**Folding camera quadcopter with hand controller**

**Who and why**
- For beginners and teenagers who want live pictures on their own phone and an aircraft that goes in a school bag.
- We supply a toy importer that sells through retail chains and reopens the price every year.

**Volume and price**
- 200,000 sets a year.
- Aim: USD 18 per set ex works, with room to fall 3% a year.

**Flight**
- 3.7 V nominal supply, 19 W mean draw, 0.11 h (6.6 minutes) in the air per charge.
- Camera aims anywhere from level to straight down. No other payload.
- Drifting sideways into a flat wall at 1 m/s must not put a blade into it.

**Size and mass**
- Ready to fly: within 350 × 350 mm.
- Folded: within 200 × 200 × 100 mm. Loose accessories may be packed beside it.
- Aircraft plus controller, with all cells: 210 g.

**Handling loads**
- 10 N by hand at an arm's rotor end, or at the camera's front edge, against the end of travel.
- 15 N upward on one foot in a hard landing.

**Must fit**
- Phones up to 78 mm wide and 10 mm thick, gripped by the controller.
- Three AAA cells (10.5 × 44.5 mm) in the controller.
- Flight battery recharges from a USB port through a Micro-B lead.

**Use and care**
- Indoors and in calm, dry weather outdoors.
- The owner changes the flight battery without tools, and broken blades with a small screwdriver.

**Standards**
- EN 71-1 for toys, including blunt edges on moving parts; European radio rules.

The designer's answer:

**How much air for nineteen watts**

Flight time sets the rotors. 19 W for 0.11 h is 2.1 Wh. One 650 mAh lithium polymer cell holds 0.65 × 3.7 = 2.4 Wh, so a flight uses 87% of it. A larger cell would add mass, which is already over the limit.

The cheapest drive is a small propeller straight on a brushed motor. With an aircraft of about 140 g, each rotor lifts 35 g. The ideal power for that lift is 1.3 W on a 116 mm rotor and 2.4 W on a 60 mm one, because it goes as one over the diameter. Small rotors would roughly halve the flight. Brushless motors could turn large rotors directly, but they need four speed controllers, and the price aim rules those out. I take 116 mm rotors, brushed 8 × 16 mm coreless motors and one gear mesh.

A nine-tooth pinion on a 48-tooth wheel gives 5.33. At 90% efficiency, 0.92 mN·m at the motor becomes 4.4 mN·m at the rotor, which I expect to lift 39 g at 6,100 rpm. The weight lies 7 mm ahead of the rotors' middle, so the front pair must lift 38 g each and the rear pair 32 g. At full throttle I estimate 52 g per rotor at half charge, 60 g on a full cell and 48 g near empty.

The front shafts stand 170 mm apart and the rear ones 134 mm, so even the rear discs keep 18 mm between them. Each rotor has three polypropylene blades, hinged on posts so that they give way when they hit something. Their edges are 0.6 mm thick.

**Four arms that must pass one another**

The front arms fold back through 113° and the rear arms forward through 124°. In plan, the folded rear pod lies under the front arm. With four vertical pivots they would collide: the rear arm's top is at 27.2 mm above the floor and the front arm's underside at 24.5 mm. Raising the front arms clear of the rear rotors would make a tall body. Instead the rear pivot leans 13° inboard. Over its swing the rear rotor end sinks by 64.5 × sin 13° × cos 13° × (1 − cos 124°) = 22 mm. The rear arms fold first and the front arms close over them.

A sprung acetal pawl in each root drops into a V notch at both ends of the swing. Its spring (0.35 mm wire, seven coils, 2 mm compression) gives 4.9 N. At 4.5 mm from the axis, on 45° flanks, that holds 22 mN·m before friction. The rotor's reaction on the arm is about 6.8 mN·m at full throttle on a full cell, so the arm stays open.

The stops for the open arms are 1.2 mm ribs, only 6.4 mm from the pivot. 10 N at the front rotor shaft, 68 mm out, puts 106 N on the rib. If it bears over 5 mm of its height, that is 18 MPa. In a hard landing, 15 N at 58.7 mm is 880 N·mm. The front arm's two 4 mm pivot pins are 12.5 mm apart from middle to middle, so each carries 70 N and bends at about 10 MPa. Both are under half of ABS's yield of about 40 MPa, but the parts have still to be loaded in a test.

**A foot that is also a gearbox**

At 200,000 sets a year every plastic part is moulded, and ABS at 1.1 to 1.2 mm serves for the shells. Each arm is two halves, closed by three screws. The lower half holds the upright motor in its foot and the lower bush of the rotor shaft. One core cuts both seats, so the gear centres of 8.59 mm come from the mould and not from assembly. Straight crush ribs centre the can, and two posts of the upper half keep it in, with 0.7 mm for length tolerance. Air enters the pod through holes above, passes down the can and leaves through the foot.

The wheel is acetal and the pinion nylon. The 2 mm stainless shaft runs in two oil-filled sintered bushes. In front, a riser lifts the upper bush by 9.5 mm, and the rotor with it. The hub sits on two flats and is held by one M1.2 screw into the shaft's end. Three more screws release the blades.

Each arm design serves both sides, and all four corners share wheel, pinion, hub, cap and gear cover. That saves moulds, which matters when the price is reopened every year.

**Keeping blades off the wall**

Full rings round four rotors would cost mass and width. I fit two polypropylene bows, one outboard of each front rotor. They reach 9.6 mm further out than the front blades, and the rear rotors lie further in still, so a flat wall at the side meets a bow first. Each clips round the riser's neck and pulls off along the arm. The front arms fold fully only with the bows off.

**One trough for battery, video and camera**

The lower shell is the chassis. Its keel takes the battery from the tail, under a latch moulded into the battery's lid. The pack has its own charge board and Micro-B socket. The keel's wall covers the socket while the pack is in, so charging happens only outside the aircraft.

A servo for the camera would add cost, mass and wiring. The head turns by hand on two 4 mm pins, and two squeezed rubber rings hold its angle. Moulded faces stop it at level and straight down. The flat cable has a loop behind the head that pays out as it tilts.

Two leads run from each motor through the hollow arm to a keyed plug on the flight board. In front they leave the root in a slack arch. At the rear they pass close to the pivot's axis, so they mainly twist.

**A phone wider than its controller**

The controller is about 104 × 56 mm. The phone jaw has to travel 80.8 mm, more than the case is high, so a single slide would leave it. Two stages share the travel, 37.3 and 43.5 mm. The rubber V pads then stand 82 mm apart in their middles and about 79 mm at their edges. Two long springs draw the jaw in with about 7 N on the widest phone. The sticks are bought two-axis units.

**Putting it together**

Motors, cells, bushes, camera module, video board, stick units and screws are bought. Arms, rotors, camera head and battery are built first. Camera and belly cover go under the open lower shell, then the arms drop into their sockets. The flight board is screwed down and its leads plugged in. The top cover closes with eight screws. Battery, rotors and bows come last, and the same ones come off for service.

**What holds and what doesn't**

The model that follows doesn't yet have the rear bows or the corner radius named here. They hold up its release, and so do the costing and the buyer's answer on mass.

- Supply, draw and flight time: 3.7 V; 19 W for 0.11 h uses 87% of the cell. To be tested with the rear bows on: at about 2 g each, like the front ones, they could raise the draw to 19 × (144 / 140)^1.5 = 19.8 W, which uses 91%. That is 0.8 W over the brief, so mass must come out or the buyer must agree to the higher draw.
- Camera from level to straight down: met, 0 to 90°.
- Side wall: missed at the tail. The bows stand 9.6 mm proud; the bump at 1 m/s is to be tested. A bow touches about 30 mm ahead of the centre of mass, so the tail can swing toward the wall, and the rear blades have no bow. Each rear rotor must get one that meets the wall before its blades when the tail swings in; it adds mass and has to come off for folding. Its reach and its hold on the arm are still to be worked out, for the rear pods have no riser to clip round. The blades stay exposed to walls ahead and behind.
- Ready to fly: met, about 305 mm wide over the bows and 278 mm long over the rotors.
- Folded: met, about 170 × 170 × 80 mm with the blades swung along the arms and the bows off.
- 210 g: missed. I estimate 140 g for the aircraft and 100 g for the controller, which is 30 g too much before the rear bows are added. With walls already at 1.1 to 1.2 mm I see no cheap way to save that: will the buyer take 244 g, those bows included?
- 10 N on an arm: to be tested; 18 MPa at the front stop, and I expect about 29 MPa in the top cover at the rear pivots.
- 10 N on the camera: to be tested. A 1.1 mm shelf under its stops would see 33 to 42 MPa, close to ABS's yield. The shelf is therefore 1.5 mm thick, which brings the bending stress down to 42 × (1.1 / 1.5)² = 23 MPa at most.
- 15 N on a foot: to be tested. At the rear bracket I expect about 24 MPa, with more in one sharp corner, which must get a radius before release.
- Phone: met, 78 × 10 mm fits between the pads.
- AAA cells: met. The door's ribs are 0.7 mm high and leave 10.7 mm to the bay's floor; ribs of 1 mm would leave 10.4 mm and squeeze a cell of the full 10.5 mm.
- Micro-B charging: met, through an 8.2 × 2.9 mm window for the socket in the pack's side.
- Flight battery without tools, blades with a screwdriver: met; a finger latch frees the pack, and four cross-recess screws free a rotor's blades.
- EN 71-1 and radio rules: to be tested.
- Indoors and calm, dry weather outdoors: not shown; how well it holds its place in light air has to be flown.
- Live pictures on a phone: the bought video board sends 720p by Wi-Fi; range and delay are to be measured.
- USD 18, with room to fall 3% a year: not costed; parts, moulds and assembly must be priced before release. Brushed motors, the hand-set camera and the shared arm parts serve it.

The weak spot is climb near the end of a charge: 48 g against the 38 g that a front rotor needs to hover. It must be flown on a nearly empty cell with all bows on, and if it can't climb and steer there, the aircraft must get lighter.

design.py (build123d, millimetres) builds the pieces and their assembly, and ends with product, the parts list, where each made piece names the folder of its shop programs. Its other words: bodies: what moves as one, the first standing still; joins: how the copies of a body hold; joints: a tree, each at 0 in the pose drawn; stops: copies that meet at the end of a range; couples: gears, screws, belts and cables; followers: pushed along until they touch; springs: their two ends; cables: drawn only; order: each copy with the way it comes from, and how far; show: about six seconds of the product at work; beside: lies by the product; limbs: a latch, tab or flap that bends as part of its piece; yearly: how many are made in a year; spec: the ratings, loads, sizes and flows of such a product; drives: what moves each axis; tools: tool points with their payload; balances: it walks, flies, swims or balances. Part 1 of 3:

FILE: design.py
"""Folding camera quadcopter with its hand controller."""

import functools
from math import acos, atan2, cos, degrees, pi, radians, sin, sqrt, tan
from types import SimpleNamespace as Sizes

from build123d import *


# ---- Mouldings and screws
wall = 1.1
draft = 1.0
play = 0.15
hub_screw = Sizes(d=1.4, head=2.7, high=1.16, pilot=1.1, free=1.6, recess=3.0, boss=3.2)  # arms and rotors
body_screw = Sizes(d=1.7, head=3.2, high=1.41, pilot=1.35, free=1.9, recess=3.6, boss=3.8)
case_screw = Sizes(d=2.0, head=3.8, high=1.66, pilot=1.6, free=2.2, recess=4.2, boss=4.4)  # controller

# ---- Arms: x runs from the fold pivot to the rotor shaft, heights are above the floor
front = Sizes(shaft=(85, -81), heading=-34, length=68, fold=113, lean=0, seam=29, top=35.3, bottom=24.5,
              root_top=35.3, root_bottom=24.5, pad=(11.5, 33), screw=24, riser=9.5, hub=49.5, foot_width=9.4, trunnion=(4, 1.7))
rear = Sizes(shaft=(67, 81), heading=42, length=64.5, fold=-124, lean=13, seam=21.5, top=27.2, bottom=15.5,
             root_top=26.2, root_bottom=13.7, pad=(27, 44.5), screw=17, riser=0, hub=31.2, foot_width=10, trunnion=(4.4, 2.3))  # the pivot leans inboard, so the arm sinks under the front one
arm_width = 12
pad_width, pad_high = 12.8, 1.5
collar_width, collar_length = 14, 15
pod_upper_r, pod_lower_r, pod_up, pod_down, pod_recess = 10.3, 11, 7, 7.5, 1
pod_screws = [(-3.5, 11.3), (-3.5, -11.3)]  # from the rotor shaft
pod_boss_d = 4.2
pad_vents = [(38.5, 2.4), (38.5, -2.4)]
collar_vents = [(-17.2, 2.2), (-17.2, -2.2)]
collar_holes = [(-12.2, 3), (-12.2, -3)]
foot_bottom, foot_at, foot_vent_z = 1.8, 9.3, 7.5
foot_slot_z, foot_slot_size = 14.5, (2.2, 11)  # lets the cooling air out of a front foot
tip_d, tip_plug_d, tip_barb = 8, 3.4, 0.4
open_stop_x, pivot_cone = 6.4, 15
spigot_d, spigot_high, spigot_shoulder, lead_groove = 6.4, 2.3, 8.2, 2.2  # upper pivot of a rear arm; its bore passes the motor's plug
pawl_size, pawl_track, notch_depth, pawl_wings = (2.8, 2.4, 3.9), 4.5, 0.7, (1.2, 3.6, 0.9)  # fold detent
notch_run_out = 0.3  # a front notch runs out through the rim of its bearing
detent_spring = Sizes(wire=0.35, outer=2.4, coils=7, fitted=6, free=8)  # 5 N on the pawl holds 22 mN m before friction

# ---- Rotor drive
module, pinion_teeth, wheel_teeth, backlash = 0.3, 9, 48, 0.04
gear_centres = module * (pinion_teeth + wheel_teeth) / 2 + 0.04
pinion_length, wheel_face, wheel_hub_d, wheel_hub_length, wheel_rim_z, wheel_spokes = 3.5, 1.6, 3.8, 6.8, 1.8, 6
pinion_relief, pinion_root_r = 0.08, 0.1  # under the base circle the flank falls back just enough for the wheel's tips, and ends in a round root
wheel_flange_d = 5.8  # takes the gate, outside the bush's face
motor_d, motor_length, motor_shaft_d, motor_shaft_length, motor_drop = 8, 16, 1, 4.2, 0.5  # 816 coreless motor
motor_float = 0.7  # room for a can up to 16.5 long and for the mouldings' tolerance
shaft_d, shaft_drop, shaft_flats, flats_length = 2, 3.5, 1.8, 3.5
shaft_screw = Sizes(d=1.2, pitch=0.25, length=6, head=2.7, high=0.9, free=1.4, depth=3.8)  # holds the hub on the shaft
bush_d, bush_length, bush_proud = 4, 2, 0.3  # sintered bush 2 x 4 x 2
tower_d, tower_drop = 6, 1
grip, knurl_grip, rib_grip, pinion_grip = 0.04, 0.08, 0.08, 0.04  # interference in plastic: plain and shut in, on a knurl, on crush ribs, on the motor shaft
wheel_drop = tower_drop - 0.2
cover_r, cover_high = 8.6, 3.2
cover_screws = [(0, 4.8), (0, -4.8)]
neck_r = 6.8

# ---- Rotors
rotor_r, blades, pivot_r, blade_swing = 58, 3, 5.5, 90
stem_d, stem_high, hub_plate, post_d, post_high, lobe_r, cap_high, cap_recess = 4.4, 3.3, 1.2, 3, 3, 3.1, 1.8, 0.9
hub_bore = 6.3  # depth of the floor that the screw draws onto the shaft's end
eye_d, eye_high = 5.8, 2.7
blade_edge = 0.6  # blunt edges, as a toy must have
# Span from the pivot, leading and trailing edge, height of the leading edge, pitch, thickness, camber
blade_rows = [(2, 1.9, -1.9, 0, 0, 2.2, 0), (4.5, 2.6, -2.9, 0.4, 8, 1.9, 0.1), (8, 4.3, -6, 1.1, 19, 1.4, 0.5), (13, 5.8, -8.4, 1.5, 20, 1.2, 0.8),
              (20, 5.8, -8.2, 1.5, 18, 1.1, 0.8), (30, 5.2, -7, 1.4, 15, 1.05, 0.7), (41, 4.4, -5.5, 1.2, 13, 1, 0.5), (49, 3.8, -4.5, 1.1, 11, 0.95, 0.4),
              (51.5, 3.3, -3.9, 1, 11, 0.9, 0.3), (rotor_r - pivot_r, 2.4, -2.8, 0.85, 11, 0.9, 0.2)]

# ---- Guard, drawn for the right arm about its rotor shaft
guard_z, guard_rise_from, guard_rise_r = 46, 21, 135
guard_rail = [(19.5, 2), (38.5, 12), (53.5, 24), (63, 34.5), (66.3, 44.5), (63.3, 55), (58.3, 69.5), (53.3, 81)]
guard_brace = [(13, 15.7), (30, 29), (46, 41.5), (63, 55)]
guard_sleeves = [(0, 0.05), (0.6, 0.76)]  # swellings of the rail at its root and at the brace, as shares of its length
loop_heading, loop_reach, loop_r, loop_width, loop_z = 28, 8.5, 11.6, 2.5, (43.8, 47.8)
collar_z, collar_r, collar_wrap = (41.3, 44.3), 10.6, 113  # the clip opens toward the body and catches 0.55 a side
guard_key = (2, 2.6)  # depth and width of the key that keeps the guard from turning
clip_web = [(-9.1, 8.9), (-2.5, 7.6), (2, 10), (-8.3, 12.6)]  # closes the loop on the clip, along the arm
guard_tab = [(11, -6), (12.5, -13), (14, -25)]

# ---- Body
seam_z, plate_z, pan_z, keel_z = 30.5, 29.3, 22.7, 14.3
crown_y, crown_z, crown_r = -22, 42, 570
spine_half, shoulder_slope = 18.6, 14
nose_plan = [(0, -86.6, 150), (17.4, -84.7, 1), (29.6, -66, 1.5), (33.9, -41, 20), (34.1, -29, 1.5), (18, -12.5)]
waist_plan = [(21.8, -24), (21.3, 10, 400), (19.5, 39.6, 1.5), (12.2, 44.4, 1.5), (0, 45.8, 60)]
flank_plan, flank_slope = [(34.7, -45), (29.6, 12, 300), (14, 70), (-60, 70), (-60, -45)], 50  # the waist's facets, at the seam
chin_plan = [(0, -87.2, 150), (17.6, -85.3, 20), (25.4, -83.6, 2), (29, -78, 2), (30.6, -64, 20), (33.9, -41, 20), (34.1, -29, 1.5), (21.7, -16.3)]
pan_y, keel_y, keel_half, deck_end_y = (-57, -15), (-64, 49.5), 12, 29.6
bracket_plan = [(9.9, 30.1), (12.8, 30.1), (15, 32.9), (26.7, 32.9, 6.4), (26.7, 41.8, 5.8), (20, keel_y[1]), (9.9, keel_y[1])]  # under a rear pivot, with the gusset behind its stop
bracket_thick, gusset_z = 2.7, 27
tail_screws, tail_ribs, tail_rib_high = [(14.4, 46.4), (-14.4, 46.4)], (34, 39, 44), 3  # they tie the rear pivots to the cover and to each other
notch_half = pad_width / 2 + 0.03
key_y, key_d, key_stem, key_root_y, key_slot = -12.6, 9.4, 2.4, 0, 0.5
body_screws = [(x * s, y) for x, y in [(26.6, -60), (16.3, 2), (16, 24)] for s in (1, -1)]
lens_x, lens_z, lens_y, lens_d, lens_length = 24.5, 33.3, -67.5, 5.4, 14.5
board_size, board_y, board_z, board_thickness = (35, 50), -29, 32, 0.8
board_screws = [(x, y) for y in (-21.5, 10) for x in (14.6, -14.6)]  # from the board's middle
# Sockets on the flight board, from its middle
sockets = {"front right": (11, -13, 0), "front left": (-11, -13, 180), "rear right": (11.5, 20.5, 90), "rear left": (-11.5, 20.5, 90),
           "right lamp": (7, -22, -90), "left lamp": (-7, -22, -90), "video": (0, -22, -90)}
supply_pads, antenna_pad = [(2, 9.5), (-2, 9.5)], (5.7, -14.1)
barometer_at = (-11.5, 2.5)  # from the board's middle
foam = Sizes(outline=(8, 6), corner=1, sheet=2, window=(4, 3), window_corner=0.5)  # two layers cap the barometer
socket_size, socket_pitch = (6, 4.3, 3.4), 1.25
switch_size, switch_plunger, switch_travel = (5.2, 5.2, 1), 0.5, 0.25
switch_legs = (6.5, 3.7)  # over their tips, and between the two rows
key_play = 0.3  # free travel of a key, so that no stack of tolerances holds its switch down
belly_y, belly_z = (-63.8, -13), 9.8
belly_screws = [(6.8, -59), (0, -17.5)]
ribbon_half, ribbon_z = 3.3, 21  # notch in the keel for the camera's flat cable
belly_vents = [(x, y) for x in (-6.4, -3.2, 0, 3.2, 6.4) for y in (-46, -30)]
video_size, video_y, video_z = (19, 32, 0.8), -38.2, 12

# ---- Battery
battery_half, battery_y, battery_z, battery_seam = 10.6, (-5.5, 62), (15.55, 26.95), 21.4
cell_size, cell_y, cell_swell = (18, 55, 8), 32.5, 0.9  # 801855 pouch cell, 18.5 wide at most
hood_y, hood_z = 22, seam_z - play  # the lid's raised front holds the charge board and carries the latch
latch_half, latch_thick, latch_swing = 6.5, 2.2, 3.6
catch_y, latch_play, latch_hook, latch_tab = 44, 0.3, 1.2, (46.6, 55, 32.8)  # the tab's start, end and top
grip_ribs = (52, 54.6, 57.2, 59.8)
charge_size, charge_y, charge_z = (18.6, 22, 0.8), 8.5, 25.4
charge_pegs, charge_pads, charge_lamp = [(-6.8, 8.6), (6.8, 8.6)], [(-5, -9.3), (-2.5, -9.3), (0, -9.3)], (0, 8.6)  # from the board's middle
usb_y, usb_size = 6, (8.2, 2.9)  # window for a USB Micro-B socket
rail_x, rail_y, cover_ties = 8.5, (-3, 39), (36, 39.2)  # the ties join the cover's two spigots
plug_size, plug_ear = (8, 5, 4), (1.2, 1.5)  # the connector's mounting flange: reach and thickness

# ---- Camera: about its tilt axis, looking along -y
tilt_y, tilt_z = -76, 15.7
head_width, head_high, head_front, head_joint, head_corner, drum_width = 20, 14.4, 12, 3.5, 4, 19.2
camera_pin_d, camera_pin_length, friction_gap = 4, 3.2, 0.8  # squeezes each ring 20%
cheek_outer, cheek_flare, cheek_r = 15.5, 18, 7
stop_x, stop_reach, stop_thick = 6, 9.4, 1.2
stop_shelf = 1.5  # thicker than the walls, as it takes a hand's push on the level camera
sensor_size, barrel_d = 8.5, 7.8
bezel_dots = [(x, y) for x in (-5.9, 5.9) for y in (-3.7, 3.7)]
cradle_screws = [(16, -65), (-16, -65)]
cradle_half = 12.6

# ---- Controller: x to the right, y up its face, z out of its face
controller_at, controller_lean = (67.7, -225.8), 35  # it leans back on its foot
case_plan = [(0, -32.2, 255), (48.6, -24.2, 5), (54.2, 0, 82), (48.6, 23.6, 5), (0, 29.8, 330)]
case_wall, case_seam, case_back, case_edge = 1.2, -14.5, -23, 2.6  # depths
brow_plan = [(27, 15.6, 2), (35, 22.6, 2), (56, 20.2), (56, 36)]
jaw_plan = [(30.5, -15.2, 1.5), (47.4, -34.8)]
stick_x, stick_z, stick_range, dome_r, well_r, thumb_d = 36.2, -7.7, 25, 10.4, 12.8, 11.8
face_keys = [(0, 0), *((s * 17.4, y) for s in (-1, 1) for y in (10.1, 0, -10.1)), (-41.4, 17.4), (41.4, 17.4)]
face_key_d, face_key_flange = 6.2, 7.1
key_collar_depth, key_collar_wall = 4.5, 1  # guides a face key, so that its foot stays over the switch
indicators = [(9.1 + 3.7 * k, 17.7) for k in range(4)]
shoulder_at, shoulder_tilt, shoulder_size = (40.8, 24.6), -7.3, (11, 5.5)
bar_pivot, bar_root, bar_depth, bar_washer = (29.3, 30), 2.4, 8, 0.3
bar_pin_d, bar_pin_length, bar_pin_drop = 1.5, 14, 3.6  # dowel pin ISO 2338
upper_bar = [(7.5, -2.4), (11, 1.4), (46, 1.4, 0.4), (46, 3.4, 0.4), (8, 3.4, 2), (5, 2.3, 2)]
lower_bar = [(9, -2.4), (11, -0.9), (45, -0.9, 0.4), (45, 1.1, 0.4), (12, 1.1, 2), (10, 2.3, 2)]
bar_seam = [(5, 3.6), (7.6, -0.4), (9.6, -1)]
case_screws = [(s * x, y) for x, y in [(30, 19), (39, -15.5)] for s in (1, -1)]
radio_board_z, radio_board_thickness = -13.9, 1.2
radio_board_plan = [(31.5, -13, 1), (37, -19.5, 1), (45, -19.5, 2), (48.5, -6, 10), (48.5, 6, 10), (46.3, 21.5, 1.5)]
radio_screws = [(24.5, 10.5), (-24.5, -10.5)]  # hold the board and the keys in the front shell
radio_antenna_pad = (12.3, 8.6)
buzzer_at, sound_hole_d, sound_hole_ring = (-40, -4.5), 2, 3.2
pipe_d, pipe_pegs = 2, [((a[0] + b[0]) / 2, a[1]) for a, b in (indicators[:2], indicators[2:])]  # light guide
cell_rows, cell_z, cell_d, cell_length = (-8, 2.7, 13.4), -26.8, 10.3, 44.3  # AAA cells
bay_half, bay_floor, bay_rim, foot_heel, foot_toe = 24.6, -21.6, -33, (-28.8, -20.4), -39
door_screws = [(28, cell_rows[1]), (-28, cell_rows[1])]
contact_thick, contact_size, contact_legs = 0.4, 9, (-3, 3)
# Phone holder: two stages, which together open 82 between the pads, for a phone up to 79 wide and 11 thick
slide_y, slide_z, slide_half, slide_rail, slide_ear, slide_travel = (-27, 25.2), -20.3, 13, 2.2, 1.6, 37.3
tongue_z, tongue_thick, tongue_half, jaw_travel = -19.1, 1.2, 8.7, 43.5
lip_y, lip_z, tenon_y, tenon_size = (-26.2, -20), -17.35, -26.3, (12, 1.8)
holder_screws, shelf_y = [(16.7, -18.3), (-16.7, -18.3)], -23.6  # the front shell's shelves hold the slide down as far as shelf_y
holder_lanes, holder_pegs, holder_spring_z, peg_base = (4, -4), (24.2, -21), -16, (6.2, 23)
holder_spring = Sizes(wire=0.35, outer=3.7, coils=92, fitted=holder_pegs[0] - holder_pegs[1] - 1.6, free=38.5)  # the pair presses 7 N on a phone
pad_size, pad_z, pad_thick = (5.5, 11), -8.5, (1.2, 2.8)  # rubber V pads, in the middle and at the edges
case_pad, jaw_pad = (42.7, -21.2), (29.7, -24.9)  # their seats


# ---- Sketch and feature helpers
CUT = Mode.SUBTRACT


def lean(height, angle=draft):
    return abs(height) * tan(radians(angle))


def polar(r, angle, x=0.0, y=0.0):
    return x + r * cos(radians(angle)), y + r * sin(radians(angle))


def rect(x0, x1, y0, y1, r=0.0):
    return [(x0, y0, r), (x1, y0, r), (x1, y1, r), (x0, y1, r)]


def centred(width, length, r=0.0, x=0.0, y=0.0):
    return rect(x - width / 2, x + width / 2, y - length / 2, y + length / 2, r)


def flipped(corners):
    return [(-c[0], *c[1:]) for c in reversed(corners)]


def symmetric(half):
    """A whole outline from its right half."""
    return half + [c for c in flipped(half) if c[0]]


def outline(corners, z=0.0, inset=0.0):
    """A closed sketch at height z through corners (x, y) or (x, y, radius), drawn inset inside them."""
    points = [Vector(c[0], c[1], z) for c in corners]
    hand = 1 if sum(a.cross(b).Z for a, b in zip(points, points[1:] + points[:1])) > 0 else -1
    bends = []
    for k, corner in enumerate(corners):
        a, b = (points[k] - points[k - 1]).normalized(), (points[(k + 1) % len(points)] - points[k]).normalized()
        turn = atan2(a.cross(b).Z, a.dot(b))
        p = points[k] + Vector(-a.Y - b.Y, a.X + b.X) * (hand * inset / (1 + a.dot(b)))
        r = max(corner[2] - (inset if turn * hand > 0 else -inset), 0.1) if len(corner) > 2 and corner[2] else 0
        bends.append((p - a * r * tan(abs(turn) / 2), p + (b - a).normalized() * r * (1 / cos(turn / 2) - 1) if r else None, p + b * r * tan(abs(turn) / 2)))
    edges = []
    for (start, middle, end), following in zip(bends, bends[1:] + bends[:1]):
        if middle is not None:
            edges.append(Edge.make_three_point_arc(start, middle, end))
        if (following[0] - end).length > 1e-5:
            edges.append(Edge.make_line(end, following[0]))
    return edges


def stack(corners, *levels):
    """An outline extruded through levels (z, inset) or (z, inset, shift along X): drafts and chamfers."""
    rings = [outline([(c[0] + sum(shift), *c[1:]) for c in corners], z, inset) for z, inset, *shift in levels]
    faces = [Face(Wire(rings[0])), Face(Wire(rings[-1]))]
    for lower, upper in zip(rings, rings[1:]):
        for a, b in zip(lower, upper):
            if a.geom_type == GeomType.CIRCLE and (a.arc_center - b.arc_center).cross(Vector(0, 0, 1)).length < 1e-5:
                faces.append(Face.revolve(Edge.make_line(a @ 0, b @ 0), degrees(a.length / a.radius), Axis(a.arc_center, (a @ 0 - a.arc_center).cross(a % 0))))
            elif a.geom_type == GeomType.CIRCLE:
                faces.append(Face.make_surface_from_curves(a, b))
            else:
                faces.append(Face(Wire.make_polygon([a @ 0, a @ 1, b @ 1, b @ 0])))
    return Solid(Shell(faces)).fix()


def prism(corners, z0, z1, angle=draft, inset=0.0):
    """An extrusion that has its full size at z0 and narrows toward z1 by the draft."""
    return stack(corners, (z0, inset), (z1, inset + lean(z1 - z0, angle)))


def block(x0, x1, y0, y1, z0, z1):
    return Solid.make_box(abs(x1 - x0), abs(y1 - y0), abs(z1 - z0), Plane((min(x0, x1), min(y0, y1), min(z0, z1))))


def turned(*profile):
    """A profile of (radius, z), revolved about Z."""
    return Solid.revolve(Face(Wire.make_polygon([(r, 0, z) for r, z in profile])), 360, Axis.Z)


def post(d, z0, z1, angle=draft):
    """A boss or a hole that has its diameter at z0 and narrows toward z1."""
    return turned((0, z0), (d / 2, z0), (d / 2 - lean(z1 - z0, angle), z1), (0, z1))


def seat(d, z0, z1, lead=0.3):
    """A straight bore that opens at z0 with a lead-in."""
    way = 1 if z1 > z0 else -1
    return turned((0, z0), (d / 2 + lead * 0.6, z0), (d / 2, z0 + way * lead), (d / 2, z1), (0, z1))


def pilot(screw, z0, z1):
    """The hole for a thread-forming screw, which enters at z0."""
    way, r, taper = (1 if z1 > z0 else -1), screw.pilot / 2, lean(z1 - z0, 0.6) / 2
    return turned((0, z0), (screw.d / 2 + 0.03, z0), (r + taper, z0 + way * 0.3), (r - taper, z1), (0, z1))


def pin(d, z0, z1, lead=0.2):
    """A straight pin that stands at z0 and is chamfered at z1."""
    way = 1 if z1 > z0 else -1
    return turned((0, z0), (d / 2, z0), (d / 2, z1 - way * lead), (d / 2 - lead * 0.6, z1), (0, z1))


def above(z):
    return block(-150, 150, -150, 150, z, z + 150)


def below(z):
    return above(z - 150)


def side_view(corners, x0, x1):
    """An outline of (y, z), extruded along X."""
    return Plane.YZ * prism(corners, x0, x1, 0)


def front_view(corners, y0, y1):
    """An outline of (x, z), extruded along Y."""
    return Plane.XZ * prism(corners, -y0, -y1, 0)


def pair(solid):
    """A feature and its mirror image."""
    return [solid, solid.mirror(Plane.YZ)]


def sector(r, start, end):
    return [(0, 0), *(polar(r, start + (end - start) * k / 6) for k in range(7))]


# ---- Arms
def arm_place(arm, side=1):
    """Where an open arm stands; side is 1 on the right and -1 on the left."""
    x, y = polar(-arm.length, arm.heading, *arm.shaft)
    return Location((side * x, y, 0), (0, 0, arm.heading if side > 0 else 180 - arm.heading))


def root_face(arm, z):
    """The place on the pivot axis, and square to it, of the root's face that passes height z at x = 0."""
    along = (z - arm.seam) * cos(radians(arm.lean))
    return Pos(0, 0, arm.seam) * Rot(0, -arm.lean, 0) * Pos(0, 0, along)


def folded(arm):
    """The turn of a right arm from open to folded, in its own frame."""
    pivot = root_face(arm, arm.seam)
    return pivot * Rot(0, 0, arm.fold) * pivot.inverse()


def detent_face(arm):
    """The shell's face under the root, on which the pawl runs."""
    return root_face(arm, arm.root_bottom - play)


def pawl_place(arm):
    """The middle of the pawl's round nose as it lies in a notch."""
    r = pawl_size[1] / 2
    return (detent_face(arm) * Pos(pawl_track + lean(r, arm.lean), 0, r - notch_depth)).position


def spring_z(arm):
    return pawl_place(arm).Z + pawl_size[2] - pawl_size[1] / 2


def pawl_plan(grow=0.0):
    """The pawl's head: its wings stand at one end, so it goes in one way only."""
    x, y, wing = pawl_size[0] / 2 + grow, pawl_size[1] / 2 + grow, pawl_wings[1] / 2 + grow
    step = pawl_wings[0] - pawl_size[0] / 2 + grow
    return [(-x, -wing), (step, -wing), (step, -y), (x, -y), (x, y), (step, y), (step, wing), (-x, wing)]


def beam_plan(arm):
    r = arm_width / 2
    return [(-r, -r, r), (arm.length - 8, -r), (arm.length - 8, r), (-r, r, r)]


def pad_plan(arm):
    """The raised pad is round at the end that faces the longer stretch of the arm."""
    r0, r1 = (5.5, 0) if arm.lean else (0, 5.5)
    return [(arm.pad[0], -pad_width / 2, r0), (arm.pad[1], -pad_width / 2, r1), (arm.pad[1], pad_width / 2, r1), (arm.pad[0], pad_width / 2, r0)]


def collar_plan(arm):
    return rect(arm.length - collar_length, arm.length - 3, -collar_width / 2, collar_width / 2, 0.8)


def upper_beam(arm, inset=0.0):
    top = arm.top - inset
    beam = stack(beam_plan(arm), (arm.seam, inset), (top - 0.8, inset + lean(top - arm.seam)), (top, inset + 0.9))
    return beam.cut(root_face(arm, arm.root_top - inset) * above(0)) if arm.lean else beam


def lower_beam(arm, inset=0.0):
    """The root of a leaning arm follows its pivot."""
    depth = arm.seam - arm.bottom + 4
    beam = stack(beam_plan(arm), (arm.seam, inset), (arm.seam - depth, inset + lean(depth), lean(depth, arm.lean)))
    return beam.cut(below(arm.bottom + inset) & root_face(arm, arm.root_bottom + inset) * below(0) if arm.lean else below(arm.bottom + inset))


def trunnion(arm, way):
    """A pivot pin along Z; on a leaning pivot it is a cone, so that it leaves a straight mould."""
    d, high = arm.trunnion
    if arm.lean:
        return post(d + 2 * lean(0.5, pivot_cone), -0.5 * way, way * high, pivot_cone)
    return pin(d, -0.5 * way, way * high, 0.3)


def pad_panel(arm):
    """The outline of a panel on both sides of the front pad."""
    x0, x1, z0, y = arm.pad[0] + 1.2, arm.pad[1] - 6.5, arm.seam, pad_width / 2 - 0.25
    return [prism(rect(x - 0.25, x + 0.25, s * y, s * (y + 1)), arm.top + 1, z0, 0.6) for x in (x0, x1) for s in (1, -1)]


def arm_upper(arm):
    s, top, pod = arm.seam, arm.seam + pod_up, Pos(arm.length, 0)
    deck = top - pod_recess
    with BuildPart() as half:
        add(upper_beam(arm))
        add(stack(pad_plan(arm), (s, 0), (arm.top - 0.3, 0.1), (arm.top + pad_high, 1.8)))
        if arm.lean:
            add(prism(rect(11, arm.pad[0] + 6, -4.8, 4.8, 4), arm.top - 0.2, arm.top + 0.4, 30))
        add(stack(collar_plan(arm), (s, 0), (top - 0.6, 0.12), (top - 0.1, 0.6)))
        add(pod * turned((0, s), (pod_upper_r, s), (pod_upper_r - 0.12, top - 0.5), (pod_upper_r - 0.6, top), (0, top)))
        with Locations(*[pod * Pos(*at) for at in pod_screws]):
            add(post(pod_boss_d, s, s + wall))
            add(post(hub_screw.free, s, s + wall, 0), mode=CUT)
        # Lead channel, gear room and the recess for the gear cover; a rear root has a thick roof, which is its upper bearing
        bearing = root_face(arm, arm.root_top - spigot_high) * above(0) & prism(rect(-10, 3.8, -10, 10), top, s)
        add(upper_beam(arm, wall).cut(bearing) if arm.lean else upper_beam(arm, wall), mode=CUT)
        add(prism(pad_plan(arm), arm.top - wall - 0.3, arm.top + pad_high - wall, 30, 2.2), mode=CUT)
        add(prism(collar_plan(arm), s, deck - 1, inset=wall), mode=CUT)
        add(pod * post(2 * (pod_upper_r - 1), s, deck - 1), mode=CUT)
        add(pod * seat(2 * cover_r + 0.1, top, deck), mode=CUT)
        add(pod * post(tower_d + 0.4, s, top, 0), mode=CUT)
        with Locations(*[pod * Pos(*at) for at in cover_screws]):
            add(post(hub_screw.boss - 0.2, deck - 0.5, s + 3.2))
            add(pilot(hub_screw, deck, s + 3), mode=CUT)
        # Posts that keep the motor in, with room for its tolerance
        with Locations(*[pod * Pos(-gear_centres - 1.2, y) for y in (2.9, -2.9)]):
            add(post(1.8, deck - 0.5, s - motor_drop + motor_float))
        with Locations(*[pod * Pos(*at) for at in collar_holes]):
            add(post(1.5, s + 1, top + 2, 0), mode=CUT)
        # Seat of the detent spring
        with Locations((pawl_place(arm).X, 0)):
            spring_top = spring_z(arm) + detent_spring.fitted
            add([post(detent_spring.outer + 0.1, arm.top - 0.5, spring_top), pin(1.4, spring_top, spring_top - 1.2, 0.4)])
        if arm.lean:
            add(root_face(arm, arm.root_top) * post(spigot_d + 0.2 + 2 * lean(0.5, pivot_cone), 0.5, -spigot_high - 0.3, pivot_cone), mode=CUT)
            with Locations((arm.screw, 0)):
                add(post(hub_screw.boss, arm.top - 0.5, s))
                add(pilot(hub_screw, s, arm.top - wall), mode=CUT)
            with Locations(*pad_vents):
                add(post(2.4, s + 1, top + 2, 0), mode=CUT)
            with Locations(*[pod * Pos(*at) for at in collar_vents]):
                add(prism(centred(1.6, 3, 0.5), s + 1, top + 2, 0), mode=CUT)
        else:
            add(root_face(arm, arm.root_top) * trunnion(arm, 1))
            add(pad_panel(arm), mode=CUT)
            add(prism(rect(-arm_width, -3, -1.8, 1.8), s, s + 3.2, 3), mode=CUT)  # way out for the leads
            with Locations((arm.screw, 0)):
                add(post(hub_screw.recess + 2 * wall, arm.top + 1, s))
                add(post(hub_screw.recess + 0.2, arm.top + pad_high, s + wall), mode=CUT)
                add(post(hub_screw.free, s, s + wall, 0), mode=CUT)
            with Locations((arm.screw + 4, 0)):
                add(post(1.5, s + 1, top + 2, 0), mode=CUT)
    return half.part


def foot(arm):
    """The foot: the motor's tube, with a gusset that runs up to the middle of the pod."""
    heel, half = arm.length - collar_length + 0.2, arm.foot_width / 2
    plans = [(foot_bottom, [(heel + 0.3, -half, 3.6), (heel + 8.3, -half, 3.6), (heel + 11, -1.6, 2), (heel + 11, 1.6, 2), (heel + 8.3, half, 3.6), (heel + 0.3, half, 3.6)]),
             (arm.seam - pod_down + 0.5, [(heel, -half - 0.7, 3.6), (heel + 8.6, -half - 0.7, 3.6), (heel + 19.6, -1.6, 2), (heel + 19.6, 1.6, 2), (heel + 8.6, half + 0.7, 3.6), (heel, half + 0.7, 3.6)])]
    return Solid.make_loft([Wire(outline(plan, z)) for z, plan in plans], ruled=True)


def foot_room(arm):
    """All that lies a wall's thickness behind the gusset's slope."""
    x, top = arm.length - collar_length + 11.2, arm.seam - pod_down + 0.5
    return front_view([(x - 8, foot_bottom), (x - 2.1, foot_bottom), (x + 6.5, top), (x + 6.5, arm.seam), (x - 8, arm.seam)], -3, 3)


def heel_face(arm):
    """The back of the foot; its Z points into the foot."""
    return Plane.YZ.offset(arm.length - collar_length - 1)


def foot_vent(arm):
    """Air from the rotor enters the pod's vents, passes down the motor and leaves here."""
    if arm.lean:
        return heel_face(arm) * Pos(0, foot_vent_z) * post(1.6, 0, 3, 0)
    return heel_face(arm) * prism(centred(*foot_slot_size, 1, y=foot_slot_z), 0, 5, 0.6)


def arm_lower(arm):
    s, pod, motor = arm.seam, Pos(arm.length, 0), Pos(arm.length - gear_centres, 0)
    floor, motor_end = s - pod_down + wall, s - motor_drop - motor_length
    r, ledge = motor_d / 2, spring_z(arm) - pawl_wings[2] - 0.3
    with BuildPart() as half:
        add(lower_beam(arm))
        add(prism(pad_plan(arm), s, arm.bottom - 0.2))
        add(stack(collar_plan(arm), (s, 0), (s - pod_down + 0.6, 0.12), (s - pod_down + 0.1, 0.5)))
        add(pod * turned((0, s), (pod_lower_r, s), (pod_lower_r - 0.12, floor - 0.5), (pod_lower_r - 0.6, floor - wall), (0, floor - wall)))
        add(pod * (post(2 * pod_lower_r + 0.6, s, floor - 0.3) & prism(rect(5, 14, -3.8, 3.8), s, floor - 2)))
        with Locations(*[pod * Pos(*at) for at in pod_screws]):
            add(post(pod_boss_d, s, floor - 0.7))
        add(foot(arm))
        add(root_face(arm, arm.root_bottom) * trunnion(arm, -1))
        add(lower_beam(arm, wall), mode=CUT)
        add(prism(collar_plan(arm), s, floor + 0.15, inset=wall), mode=CUT)
        add(pod * post(2 * (pod_lower_r - wall), s, floor), mode=CUT)
        with Locations(*[pod * Pos(*at) for at in pod_screws]):
            add(pilot(hub_screw, s, floor + 0.4), mode=CUT)
        # Motor sleeve and bearing tower, cut by one half of the mould
        add(motor * post(motor_d + 2.2, floor - 0.5, s - 2.5))
        add(pod * post(tower_d, floor - 0.5, s - tower_drop - bush_proud))
        add(motor * turned((0, s), (r + 0.19, s), (r + 0.03, motor_end), (r - 0.7, motor_end), (r - 0.9, foot_bottom + wall), (0, foot_bottom + wall)), mode=CUT)
        # A groove for the leads behind the can, and a duct for the cooling air ahead of it
        add([motor * prism(rect(-r - 1.1, -2, -1.3, 1.3), s, motor_end - 2, 0.6), motor * prism(rect(-r - 1.5, -2, -1.8, 1.8), s, floor + 0.15, 0.6)], mode=CUT)
        add(motor * prism(rect(2, r + 1.5, -1.7, 1.7), s, motor_end - 0.8, 0.6) & foot_room(arm), mode=CUT)
        with Locations(*[motor * Rot(0, 0, angle) for angle in (55, 125, 235, 305)]):  # straight crush ribs centre the can over its length
            add(stack(rect((motor_d - rib_grip) / 2, motor_d / 2 + 0.8, -0.45, 0.45), (motor_end, 0), (s - 3.3, 0), (s - 2.7, 0.3)))
        add(pod * seat(bush_d - grip, s - tower_drop - bush_proud, s - tower_drop - bush_length), mode=CUT)
        add(pod * turned((0, s - 2), (shaft_d / 2 + 0.45, s - 2), (shaft_d / 2 + 0.35, floor - 2), (0.5, floor - (floor - foot_bottom) / 3), (0, floor - (floor - foot_bottom) / 3)), mode=CUT)
        add(Pos(arm.length - foot_at, 0) * post(tip_plug_d, 0, foot_bottom + 2, 0), mode=CUT)
        # Ribs that stand into the upper half and locate it
        with Locations(*[pod * Rot(0, 0, angle) for angle in (-75, 0, 75)]):
            add(prism(rect(8, pod_lower_r - 0.5, -0.7, 0.7), floor - 0.5, s, 0.6))
            add(stack(rect(8.12, pod_upper_r - 1.05, -0.57, 0.57), (s - 1, 0), (s + 0.7, 0.02), (s + 1.1, 0.2)))
        inner = arm_width / 2 - wall
        with Locations((10.5, 0), (arm.length - 20, 0)):
            for rib in (rect(-0.7, 0.7, inner - 1.3, inner + 0.4), rect(-0.7, 0.7, -inner - 0.4, 1.3 - inner)):
                add(prism(rib, arm.bottom + 0.6, s, 0.6))
            for rib in (rect(-0.57, 0.57, inner - 1.18, inner - 0.05), rect(-0.57, 0.57, 0.05 - inner, 1.18 - inner)):
                add(stack(rib, (s - 1, 0), (s + 0.7, 0.02), (s + 1.1, 0.2)))
        # A cross rib backs the wall where it bears on the shell's stop
        add(prism(centred(wall, 2 * inner + 0.6, x=open_stop_x), s, arm.bottom + 0.6, -0.6))
        # The pawl's guide, with a ledge that keeps the pawl in
        add(prism(centred(pawl_size[0] + 2.3, pawl_wings[1] + 2.2, 0.6, pawl_place(arm).X), s, arm.root_bottom, -0.6) & lower_beam(arm, wall / 2))
        with Locations((pawl_place(arm).X, 0)):
            add([prism(pawl_plan(0.07), ledge, s, -0.6), prism(centred(pawl_size[0] + 0.14, pawl_size[1] + 0.14), ledge, arm.root_bottom - 1, 0)], mode=CUT)
        with Locations((arm.screw, 0)):
            if arm.lean:
                add(post(hub_screw.recess + 2 * wall, arm.bottom + 0.5, s))
                add(post(hub_screw.recess + 0.2, arm.bottom, s - wall), mode=CUT)
                add(post(hub_screw.free, s, s - wall, 0), mode=CUT)
            else:
                add(post(hub_screw.boss, arm.bottom + 0.5, s))
                add(pilot(hub_screw, s, arm.bottom + wall), mode=CUT)
    return half.part


def make_front_arm_upper():
    return arm_upper(front)


def vented(arm):
    half = arm_lower(arm)
    with BuildPart() as lower:
        add(half)
        add(foot_vent(arm), mode=CUT)
    return lower.part


def make_front_arm_lower():
    return vented(front)


def make_rear_arm_upper():
    return arm_upper(rear)


def make_rear_arm_lower():
    return vented(rear)


def pawl(arm):
    """Its origin is the middle of its round nose, which lies along the leaning face."""
    (length, width, high), r = pawl_size, pawl_size[1] / 2
    top = high - r
    head, nose = top - pawl_wings[2], Rot(0, -arm.lean, 0)
    with BuildPart() as plunger:
        add(prism(centred(length, width), head, -high, 0.6))
        add((nose * below(0)).cut(nose * (Plane.YZ * post(width, -length, length, 0))), mode=CUT)
        add([prism(pawl_plan(), head, top), pin(1.4, top, top + 1.2, 0.4)])
    return plunger.part


def make_front_pawl():
    return pawl(front)


def make_rear_pawl():
    return pawl(rear)


def make_foot_tip():
    with BuildPart() as tip:
        add(post(tip_d, foot_bottom, 0, 4))
        fillet(tip.edges().sort_by(Axis.Z)[0], 0.7)
        r, inside = tip_plug_d / 2, foot_bottom + wall
        add(turned((0, foot_bottom), (r, foot_bottom), (r, inside), (r + tip_barb, inside), (r + tip_barb, inside + 0.2), (r - 0.4, inside + 1.1), (0, inside + 1.1)))
    return tip.part


def make_gear_cover():
    """Carries the upper bush, which takes the rotor's lift."""
    with BuildPart() as cover:
        add(turned((0, 0), (cover_r, 0), (cover_r - 0.02, pod_recess), (cover_r - 0.7, cover_high), (0, cover_high)))
        add(post(2 * (cover_r - 1.1), 0, cover_high - wall, 10), mode=CUT)
        add(post(tower_d, cover_high - 0.5, 0))
        with Locations(*cover_screws):
            add(post(hub_screw.recess + 1.6, cover_high - 0.5, 0))
            add(post(hub_screw.recess, cover_high, cover_high - 1.7, 0), mode=CUT)
            add(post(hub_screw.free, 0, cover_high, 0), mode=CUT)
        add(seat(bush_d - grip, 0, cover_high - 1), mode=CUT)
        add(post(shaft_d + 0.7, 0, cover_high, 0), mode=CUT)
        with Locations((5.4, 0), (-5.4, 0)):
            add(prism(centred(1.4, 3.4, 0.6), 0, cover_high, 0), mode=CUT)
    return cover.part


def make_guard_seat():
    """Raises the front gear cover; the guard clips round its neck."""
    skirt, shoulder = 4.6, collar_z[0] - 0.1 - (front.seam + pod_up - pod_recess)
    pocket, half = neck_r - guard_key[0] - 0.1, guard_key[1] / 2 + 0.03
    with BuildPart() as riser:
        add(turned((0, 0), (cover_r, 0), (cover_r - 0.08, skirt - 0.4), (cover_r - 0.5, skirt), (neck_r + 0.7, skirt), (neck_r + 0.65, shoulder), (neck_r, shoulder), (neck_r - 0.03, front.riser), (0, front.riser)))
        add(turned((0, 0), (cover_r - 1, 0), (cover_r - 1.07, skirt - 1), (neck_r - 0.95, skirt - 1), (neck_r - 1.05, front.riser - 1), (0, front.riser - 1)), mode=CUT)
        # Pocket for the guard's key
        add(prism(rect(pocket - 1.1, neck_r - 0.5, -half - 1.1, half + 1.1), front.riser - 0.5, shoulder - 1, 0.6))
        add(prism(rect(pocket, neck_r + 2, -half, half), shoulder, front.riser, -0.6), mode=CUT)
        # Two lugs centre the gear cover by its bearing tower, and one takes the gate
        r, z = tower_d / 2 - 0.01, front.riser
        lugs = turned((r, z), (r + 1.45, z), (r + 1.42, z + 1.2), (r + 0.22, z + 1.2), (r + 0.02, z + 0.85))
        add([lugs & Rot(0, 0, angle) * prism(sector(6, -50, 50), z, z + 2) for angle in (0, 180)])
        with Locations(*cover_screws):
            add(post(hub_screw.boss + 0.7, front.riser - 0.5, 0, 0.6))
            add(post(hub_screw.free + 0.1, 0, front.riser, 0.6), mode=CUT)
        add(post(bush_d + 0.7, 0, front.riser, 0), mode=CUT)
    return riser.part


# ---- Rotor drive
def gear_sketch(teeth):
    """Involute teeth of 20 degrees, the first on +X; a small pinion is relieved under its base circle."""
    pitch = module * teeth / 2
    base, tip, root = pitch * cos(radians(20)), pitch + module, pitch - 1.25 * module
    involute = lambda r: tan(acos(min(base / r, 1))) - acos(min(base / r, 1))
    half = lambda r: degrees((pi * module / 2 - backlash / 2) / (2 * pitch) + involute(pitch) - involute(r) - pinion_relief * max(base - r, 0) / base)
    start = max(base, root)
    edges = []
    for k in range(teeth):
        at = 360 * k / teeth
        for side in (-1, 1):
            edges.append(Edge.make_three_point_arc(*(polar(r, at + side * half(r)) for r in (start, (start + tip) / 2, tip))))
            if root < base:
                edges.append(Edge.make_line(polar(root, at + side * half(root)), polar(base, at + side * half(base))))
        edges.append(Edge.make_line(polar(tip, at - half(tip)), polar(tip, at + half(tip))))
        edges.append(Edge.make_line(polar(root, at + half(root)), polar(root, at + 360 / teeth - half(root))))
    return Face(Wire(edges))


def make_pinion():
    with BuildPart() as pinion:
        extrude(gear_sketch(pinion_teeth), pinion_length, dir=(0, 0, 1))
        fillet(pinion.edges().filter_by(Axis.Z).sort_by_distance((0, 0, 0))[:2 * pinion_teeth], pinion_root_r)
        add(seat(motor_shaft_d - pinion_grip, 0, pinion_length, 0.2), mode=CUT)
    return pinion.part


def make_spur_gear():
    rim_r = module * wheel_teeth / 2 - 1.3
    with BuildPart() as wheel:
        extrude(Pos(0, 0, wheel_rim_z) * gear_sketch(wheel_teeth), wheel_face, dir=(0, 0, 1))
        add(post(2 * rim_r, 0, wheel_hub_length, 0), mode=CUT)
        with PolarLocations(0, wheel_spokes):
            add(block(1.2, rim_r + 0.3, -0.5, 0.5, wheel_rim_z, wheel_rim_z + wheel_face - 0.3))
        add([post(wheel_flange_d, wheel_rim_z, 0), post(wheel_hub_d, wheel_rim_z, wheel_hub_length)])
        add(seat(shaft_d - knurl_grip, wheel_hub_length, 0), mode=CUT)
    return wheel.part


def make_thrust_sleeve():
    """Takes the lift from the front wheel up to the raised bush."""
    with BuildPart() as sleeve:
        add(post(wheel_hub_d + 0.2, 0, front.riser, 0.6))
        chamfer(sleeve.edges().sort_by(Axis.Z)[-1], 0.15)
        add(turned((0, 0), (shaft_d / 2 + 0.16, 0), (shaft_d / 2 + 0.06, front.riser - 3), (shaft_d / 2 - grip / 2, front.riser - 2.6), (shaft_d / 2 - grip / 2, front.riser), (0, front.riser)), mode=CUT)
    return sleeve.part


def shaft_length(arm):
    return arm.hub + hub_bore - arm.seam + shaft_drop


def rotor_shaft(arm):
    """Knurled under the wheel only, so its plain upper end passes the bush; two flats drive the hub, and the end is tapped M1.2 for its screw."""
    length = shaft_length(arm)
    with BuildPart() as shaft:
        Cylinder(shaft_d / 2, length, align=(Align.CENTER, Align.CENTER, Align.MIN))
        chamfer(shaft.edges().filter_by(GeomType.CIRCLE), 0.1)
        add(pair(block(shaft_flats / 2, shaft_d, -shaft_d, shaft_d, length - flats_length, length)), mode=CUT)
        with Locations((0, 0, length)):
            Hole(shaft_screw.d / 2, shaft_screw.depth)
    return shaft.part


def make_front_shaft():
    return rotor_shaft(front)


def make_rear_shaft():
    return rotor_shaft(rear)


def make_bush():
    with BuildPart() as bush:
        Cylinder(bush_d / 2, bush_length, align=(Align.CENTER, Align.CENTER, Align.MIN))
        chamfer(bush.edges().filter_by(GeomType.CIRCLE), 0.15)
        Hole((shaft_d + 0.04) / 2)
    return bush.part


def make_motor_can():
    """The front face is at z = 0; the room inside is the armature's."""
    with BuildPart() as can:
        add(pin(motor_d, 0, -motor_length, 0.3))
        add(post(motor_d - 1, -1, 2.5 - motor_length, 0), mode=CUT)
        add(post(motor_shaft_d + 0.04, 0, 1 - motor_length, 0), mode=CUT)
    return can.part


def make_motor_armature():
    with BuildPart() as armature:
        add(pin(motor_shaft_d, 1.1 - motor_length, motor_shaft_length, 0.1))
        add(post(motor_d - 1.4, -1.1, 2.6 - motor_length, 0))
    return armature.part


def coil(spring):
    with BuildPart() as tube:
        Cylinder(spring.outer / 2, spring.fitted, align=(Align.CENTER, Align.CENTER, Align.MIN))
        Hole(spring.outer / 2 - spring.wire)
    return tube.part


def make_detent_spring():
    return coil(detent_spring)


def tapping_screw(size, length, point=0.8):
    """Pan head screw with a cross recess; one for plastics has a long point."""
    r, head = size.d / 2, size.head / 2
    with BuildPart() as screw:
        add(turned((0, -length), (r - point * r, -length), (r, 2 * point * r - length), (r, 0), (head, 0), (head, size.high), (0, size.high)))
        fillet(screw.edges().filter_by(GeomType.CIRCLE).sort_by(Axis.Z)[-1], 0.42 * size.high)
        with PolarLocations(0, 2, angular_range=180):
            add(front_view([(-0.6 * head, size.high), (-0.2 * head, 0.35 * size.high), (0.2 * head, 0.35 * size.high), (0.6 * head, size.high)], -0.12 * size.d, 0.12 * size.d), mode=CUT)
    return screw.part


def make_shaft_screw():
    return tapping_screw(shaft_screw, shaft_screw.length, 0.15)


# ---- Rotors
def hub_plan():
    return [(*polar(pivot_r + 2 * lobe_r, 360 * k / blades), lobe_r) for k in range(blades)]


def make_hub():
    plate, flats = stem_high + hub_plate, hub_bore - flats_length + 0.2
    with BuildPart() as hub:
        add(stack(hub_plan(), (stem_high, 0.4), (stem_high + 0.4, 0.02), (plate, 0)))
        add(turned((0, 0), (stem_d / 2 - 0.2, 0), (stem_d / 2 - 0.1, stem_high - 1), (stem_d / 2 + 0.7, stem_high), (0, stem_high)))
        add(post(stem_d - 0.2, plate, plate + post_high))
        with PolarLocations(pivot_r, blades):
            add(pin(post_d, plate, plate + post_high))
            add(pilot(hub_screw, plate + post_high, stem_high), mode=CUT)
        # The bore slides onto the shaft, and closely onto its flats
        lands = pair(front_view([(shaft_flats / 2, hub_bore), (shaft_d, hub_bore), (shaft_d, flats - 0.6), (shaft_d / 2 + 0.2, flats - 0.2), (shaft_flats / 2, flats + 0.3)], -shaft_d, shaft_d))
        add([seat(shaft_d + 0.04, 0, hub_bore).cut(*lands), post(shaft_screw.free, hub_bore, plate + post_high, 0)], mode=CUT)
    return hub.part


def make_hub_cap():
    with BuildPart() as cap:
        add(stack(hub_plan(), (0, 0), (cap_high - 0.4, 0.03), (cap_high, 0.4)))
        with PolarLocations(pivot_r, blades):
            add(post(hub_screw.recess, cap_high, cap_high - cap_recess, 0), mode=CUT)
            Hole(hub_screw.free / 2)
        Hole(shaft_screw.free / 2)
    return cap.part


def camber_line(row):
    """Five points on the middle line of a blade section, from the leading to the trailing edge."""
    x, lead, trail, z, pitch, _, camber = row
    return [Vector(x, lead + (trail - lead) * t, z - (lead - trail) * t * tan(radians(pitch)) + 4 * camber * t * (1 - t)) for t in (0, 0.25, 0.5, 0.75, 1)]


def blade_section(row):
    line, thick = camber_line(row), row[5]
    rise = [Vector(0, 0, (blade_edge + (thick - blade_edge) * f) / 2) for f in (0, 0.9, 1, 0.7, 0)]
    upper, lower = [p + h for p, h in zip(line, rise)], [p - h for p, h in zip(line, rise)]
    return Face(Wire([Edge.make_spline(upper, parameters=[0, 1, 2, 3, 4]), Edge.make_line(upper[-1], lower[-1]), Edge.make_spline(lower[::-1], parameters=[0, 1, 2, 3, 4]), Edge.make_line(lower[0], upper[0])]))


@functools.cache
def make_blade_ccw():
    """Turns counter-clockwise, seen from above."""
    with BuildPart() as blade:
        loft([blade_section(row) for row in blade_rows])
        Cylinder(eye_d / 2, eye_high)
        add([seat(post_d + 0.2, -eye_high / 2, eye_high / 2)], mode=CUT)
    return blade.part


def make_blade_cw():
    with BuildPart() as blade:
        add(make_blade_ccw().mirror(Plane.XZ))
    return blade.part


# ---- Guards
def guard_height(y):
    """The guard rises on an arc toward its free end."""
    return guard_z + guard_rise_r - sqrt(guard_rise_r ** 2 - max(y - guard_rise_from, 0) ** 2)

def rail_sections(points, sizes, span=(0, 1)):
    """Eight-sided upright sections (width, height) along a path in plan, or along a span of it."""
    path = Edge.make_spline([Vector(*p) for p in points]) if len(points) > 2 else Edge.make_line(*points)
    sections = []
    for k, (width, high) in enumerate(sizes):
        along = span[0] + (span[1] - span[0]) * k / (len(sizes) - 1)
        at, way = path @ along, path % along
        w, h, c = width / 2, high / 2, 0.2 * min(width, high)
        plane = Plane((at.X, at.Y, guard_height(at.Y)), x_dir=(-way.Y, way.X, 0), z_dir=way)
        sections.append(plane * Face(Wire.make_polygon([(w, c - h), (w, h - c), (w - c, h), (c - w, h), (-w, h - c), (-w, c - h), (c - w, -h), (w - c, -h)])))
    return sections


def loop_plan():
    """The root loop's opening, along X: it hugs the gear cover and widens into an eye."""
    r = cover_r + 0.2
    spread = degrees(atan2(loop_r - r, sqrt(loop_reach ** 2 - (loop_r - r) ** 2)))
    edge = lambda x, centre, radius: (radius + (x - centre) * sin(radians(spread))) / cos(radians(spread))
    near, far = edge(-r, 0, r), edge(loop_reach + loop_r, loop_reach, loop_r)
    return [(-r, -near, r), (loop_reach + loop_r, -far, loop_r), (loop_reach + loop_r, far, loop_r), (-r, near, r)]


def guard(tab):
    loop, clip = Rot(0, 0, loop_heading), Rot(0, 0, front.heading)
    end, before = Vector(*guard_rail[-1]), Vector(*guard_rail[-2])
    way = (end - before).normalized()
    with BuildPart() as frame:
        add(loop * stack(loop_plan(), (loop_z[0], 0.4 - loop_width), (loop_z[0] + 0.4, 0.04 - loop_width), (guard_z, -loop_width), (loop_z[1] - 0.4, 0.04 - loop_width), (loop_z[1], 0.4 - loop_width)))
        loft(rail_sections(guard_rail, [(2.6, 3.2)] * 9 + [(2.6, 3)] * 4 + [(2.5, 2.6)] * 4))
        loft(rail_sections(guard_brace, [(1.8, 2)] * 9))
        loft(rail_sections([end - way * 4, end + way * 3.5], [(2, 2), (4, 3.2), (4.6, 3.4), (4.2, 3.2), (2, 2)]))
        for span in guard_sleeves:
            loft(rail_sections(guard_rail, [(2, 2.2), (3.3, 3.8), (3.3, 3.8), (3.3, 3.8), (3.3, 3.8), (2, 2.2)], span))
        if tab:
            loft(rail_sections(guard_tab, [(6, 2.6), (5.4, 2.4), (5, 2), (5, 2), (5.6, 2.6), (5.8, 3)]))
        add(loop * stack(loop_plan(), (loop_z[0] - 1, -0.02), (collar_z[1], 0), (loop_z[1] + 1, -0.06)), mode=CUT)
        # The clip, with a mouth that passes the gear cover, so the guard pulls off under the rotor
        add(clip * block(-2 * loop_r, -1.2, -loop_r - 1, cover_r + 0.2, loop_z[0] - 1, loop_z[1] + 1), mode=CUT)
        add(clip * (post(2 * collar_r, collar_z[1], collar_z[0]) & prism(sector(14, -collar_wrap, collar_wrap), collar_z[0] - 1, guard_z, 0)))
        add(clip * prism(clip_web, collar_z[1], collar_z[0]))
        add(post(2 * neck_r - 0.02, collar_z[0], collar_z[1], 0), mode=CUT)
        add(clip * prism(rect(neck_r - guard_key[0], neck_r + 1, -guard_key[1] / 2, guard_key[1] / 2, 0.4), collar_z[1], collar_z[0], 0.6))
    return frame.part


def make_guard_right():
    return guard(tab=False)


def make_guard_left():
    """This one has a finger tab."""
    shape = guard(tab=True)
    with BuildPart() as left:
        add(shape.mirror(Plane.YZ))
    return left.part


# ---- Body
def roof(inset=0.0):
    """The arched spine with its sloping shoulders."""
    top, drop = crown_z - inset, lean(45 - spine_half, shoulder_slope)
    section = Face(Wire.make_polygon([(x, crown_y, z) for x, z in symmetric([(spine_half, top), (45, top - drop), (45, 10)])]))
    axis = Axis((0, crown_y, crown_z - crown_r), (1, 0, 0))
    return Solid.revolve(section.rotate(axis, -9), 18, axis)


@functools.cache
def hull(inset=0.0):
    """The top cover's outside; with an inset, its room."""
    waist = prism(symmetric(waist_plan), seam_z, crown_z + 1, inset=inset)
    for flank in pair(prism(flank_plan, seam_z, crown_z + 1.5, flank_slope, inset / cos(radians(flank_slope)))):
        waist &= flank
    return prism(symmetric(nose_plan), seam_z, crown_z + 1, inset=inset).fuse(waist) & roof(inset)


def front_notch(z0, z1, inset=0.0, angle=draft):
    """The room that the right front arm sweeps; its walls are the stops, and open upward by the angle."""
    far = (Rot(0, 0, front.fold) * Pos(40, notch_half)).position
    plan = [(30, -notch_half), (45, 45), (far.X, far.Y), (-lean(notch_half, 90 - front.fold / 2), -notch_half, notch_half)]
    return arm_place(front) * stack(plan, *((z, inset + (front.seam - z) * tan(radians(angle))) for z in (z0, z1)))


def rear_notch():
    """The opening that the right rear arm's root is lowered through; the keel's wall runs on beside it."""
    far, x = (arm_place(rear) * Pos(20, notch_half)).position, keel_half + lean(seam_z - rear.seam, 0.6) + 0.02
    plan = [(x, deck_end_y + 0.3), (34, deck_end_y + 0.3), (34, far.Y), (far.X, far.Y), (x, far.Y - lean(far.X - x, rear.heading))]
    shaft = stack(plan, (8, lean(rear.seam - 8, 0.6)), (seam_z + 1, -lean(seam_z + 1 - rear.seam, 0.6)))
    return shaft.cut(arm_place(rear) * detent_face(rear) * below(0))


def rear_bracket():
    """It carries the right rear arm's lower bearing; its gusset rises to the cover's tail boss."""
    pier = prism(bracket_plan, seam_z, 5, 0.7).cut(arm_place(rear) * detent_face(rear) * below(-bracket_thick))
    return pier.cut(prism(rect(keel_half + 0.05, 40, 20, 60), gusset_z, seam_z, -0.6))


def open_stop(arm, z0):
    """A rib that the open arm bears on."""
    side = -1 if arm.fold > 0 else 1
    plan = rect(open_stop_x - 0.6, open_stop_x + 0.6, side * (arm_width / 2 + 0.02), side * (notch_half + 0.6))
    return arm_place(arm) * stack(plan, (z0, -lean(arm.seam - z0, 0.6)), (arm.seam, 0), (min(arm.seam + 3, seam_z), 0.04))


def socket_hole(arm, way):
    d, high = arm.trunnion
    return post(d + play + 2 * lean(0.2, pivot_cone), -0.2 * way, way * (bracket_thick + 0.1), pivot_cone) if arm.lean else seat(d + play, 0, way * (high + 0.1 if way > 0 else bracket_thick))


def notches(arm):
    """A V for the pawl at each end of the swing; its flanks slope 45 degrees."""
    r, depth = pawl_size[1] / 2, notch_depth + 0.15
    half, reach = r * sqrt(2) - r + notch_depth, pawl_size[0] / 2 + 0.12
    flanks = side_view([(-half - 0.1, 0.1), (depth - half, -depth), (half - depth, -depth), (half + 0.1, 0.1)], -3, 3)
    vee = flanks & stack(rect(-reach, reach if arm.lean else reach + notch_run_out, -3, 3), (-depth, 0), (0.1, -lean(depth, arm.lean + 2)))
    return [arm_place(arm) * detent_face(arm) * Rot(0, 0, angle) * Pos(pawl_track, 0) * vee for angle in (0, arm.fold)]


def lens_notch():
    r = lens_d / 2 + 0.05
    return front_view([(lens_x - r - 0.1, seam_z - 1), (lens_x + r + 0.1, seam_z - 1), (lens_x + r, lens_z + r, r - 0.05), (lens_x - r, lens_z + r, r - 0.05)], lens_y - lens_length, lens_y + 1.5)


def cover_notches():
    pivot = arm_place(front)
    root = front_notch(seam_z - 1, front.root_top + play, -play, -0.6)
    pad = front_notch(seam_z - 1, front.top + pad_high + 0.2, -play, -0.6).cut(pivot * post(2 * front.pad[0] - 1, seam_z - 2, crown_z, -draft))
    return [*pair(root), *pair(pad), *pair(lens_notch())]


def key_plan(grow=0.0):
    """The power key: a disc on a springy stem."""
    with BuildSketch() as sketch:
        with Locations((0, key_y)):
            Circle(key_d / 2 + grow)
        with Locations((0, (key_y + key_root_y) / 2)):
            Rectangle(key_stem + 2 * grow, key_root_y - key_y)
    return sketch.sketch


def key_gap():
    ring = key_plan(key_slot) - key_plan()
    return Solid.extrude(Pos(0, 0, crown_z - 3) * ring.face(), (0, 0, 4))


def rear_lug():
    """The cover's pivot for the right rear arm: a spigot, with a groove for the leads on the side that lift and landing don't load."""
    face = arm_place(rear) * root_face(rear, rear.root_top + play)
    at = Pos(face.position.X, face.position.Y)
    lug = (at * post(spigot_shoulder, seam_z, seam_z - 7)).cut(face * below(0))
    spigot = face * post(spigot_d + 2 * lean(0.4, pivot_cone), 0.3, -spigot_high, pivot_cone)
    web = at * post(spigot_shoulder, seam_z, crown_z, -draft) & hull(wall / 2)
    groove = [at * Rot(0, 0, rear.heading + 180) * prism(rect(start, 6, -half, half, 0.9), top, seam_z - 9, -0.6)
              for start, half, top in ((-1.3, lead_groove / 2, seam_z - 2), (0.3, lead_groove / 2 - 0.1, seam_z + 2))]  # it steps away from the cover's wall
    return [lug, spigot, web], groove


def tail_ear():
    """The boss of the right tail screw, on an ear behind the cover."""
    x, y = tail_screws[0]
    r = body_screw.boss / 2
    ear = prism([(x - r, y + r, r - 0.05), (x + r, y + r, r - 0.05), (x + r + 1.5, y - 6.4), (x - r - 1.5, y - 3)], seam_z, gusset_z + 5.2)
    return [ear.cut(hull(wall / 2)), Pos(x, y) * post(body_screw.boss - 0.1, seam_z, gusset_z)]


def make_top_cover():
    pivot = arm_place(front)
    with BuildPart() as cover:
        add(hull())
        add(prism(symmetric([(0, nose_plan[0][1] - 0.35, nose_plan[0][2]), (nose_plan[1][0] - 0.3, nose_plan[1][1] - 0.35), (nose_plan[1][0] - 0.3, -84)]), seam_z, crown_z - 4.7))
        add(hull(wall), mode=CUT)
        add(cover_notches(), mode=CUT)
        # Outline of the arm roots on the shoulders, and the line across the tail
        add([s.cut(roof(0.22)) for s in pair(pivot * prism(rect(-5.8, 14, -5.8, 5.8, 5.7), crown_z - 6, crown_z + 1, 0))], mode=CUT)
        add(prism(rect(-10.5, 10.5, 41.6, 42.2), crown_z - 6, crown_z + 1, 0).cut(roof(0.22)), mode=CUT)
        add(key_gap(), mode=CUT)
        add((Pos(0, key_y) * turned((2.3, crown_z - 0.35), (2.8, crown_z - 0.35), (2.8, crown_z), (2.3, crown_z))).cut(block(-0.9, 0.9, key_y, 0, seam_z, 50)), mode=CUT)
        add(prism(rect(-0.35, 0.35, key_y - 0.4, key_y + 3, 0.3), crown_z - 0.35, crown_z, 0), mode=CUT)
        add(Pos(0, key_y) * post(2.2, crown_z - 0.8, board_z + board_thickness + switch_size[2] + switch_plunger + key_play))
        # Bosses, pivot bearings and the battery's rails
        inner = hull(wall / 2)
        add([Pos(*at) * post(body_screw.boss - 0.2, seam_z, crown_z, -draft) & inner for at in body_screws])
        with Locations(*body_screws):
            add(pilot(body_screw, seam_z, seam_z + 5.6), mode=CUT)
        add([s & inner for s in pair(pivot * post(front.trunnion[0] + 4.6, front.root_top + play, crown_z, -draft))])
        add(pair(pivot * Pos(0, 0, front.root_top + play) * socket_hole(front, 1)), mode=CUT)
        lugs, groove = rear_lug()
        add([s for lug in (*lugs, *tail_ear()) for s in pair(lug)])
        add([*(s for step in groove for s in pair(step)), *(Pos(*at) * pilot(body_screw, gusset_z, gusset_z + 4.3) for at in tail_screws)], mode=CUT)
        ribs = [*pair(prism(rect(rail_x - 0.45, rail_x + 0.45, *rail_y), seam_z, crown_z, -0.6)), prism(rect(-latch_half, latch_half, catch_y, catch_y + 0.9), seam_z, crown_z, -0.6),
                *(prism(centred(2 * reach, wall + 0.2, y=y), seam_z, crown_z, -0.6) for y, reach in zip(cover_ties, (14.8, 16)))]
        add([rib & inner for rib in ribs])
    return cover.part


def deck_plan():
    return symmetric(chin_plan + waist_plan[1:2] + [(20.1, deck_end_y)])


def pan(inset=0.0):
    """The deck, and the deeper pan between the shoulders."""
    y0, y1 = pan_y[0] + inset, pan_y[1] - inset
    steps = [(y0, seam_z), (y0 + 0.15, pan_z + inset), (y1 - 0.15, pan_z + inset), (y1, seam_z)]
    if not inset:
        steps = [(-95, seam_z), (-95, plate_z), (y0, plate_z), *steps[1:3], (y1, plate_z), (55, plate_z), (55, seam_z)]
    return prism(deck_plan(), seam_z, pan_z - 1, inset=inset) & side_view(steps, -40, 40)


def keel(inset=0.0):
    """The trough for the battery, open at the tail."""
    return prism(rect(-keel_half, keel_half, keel_y[0], keel_y[1] + 3 * inset), seam_z, keel_z + inset, 0.7, inset)
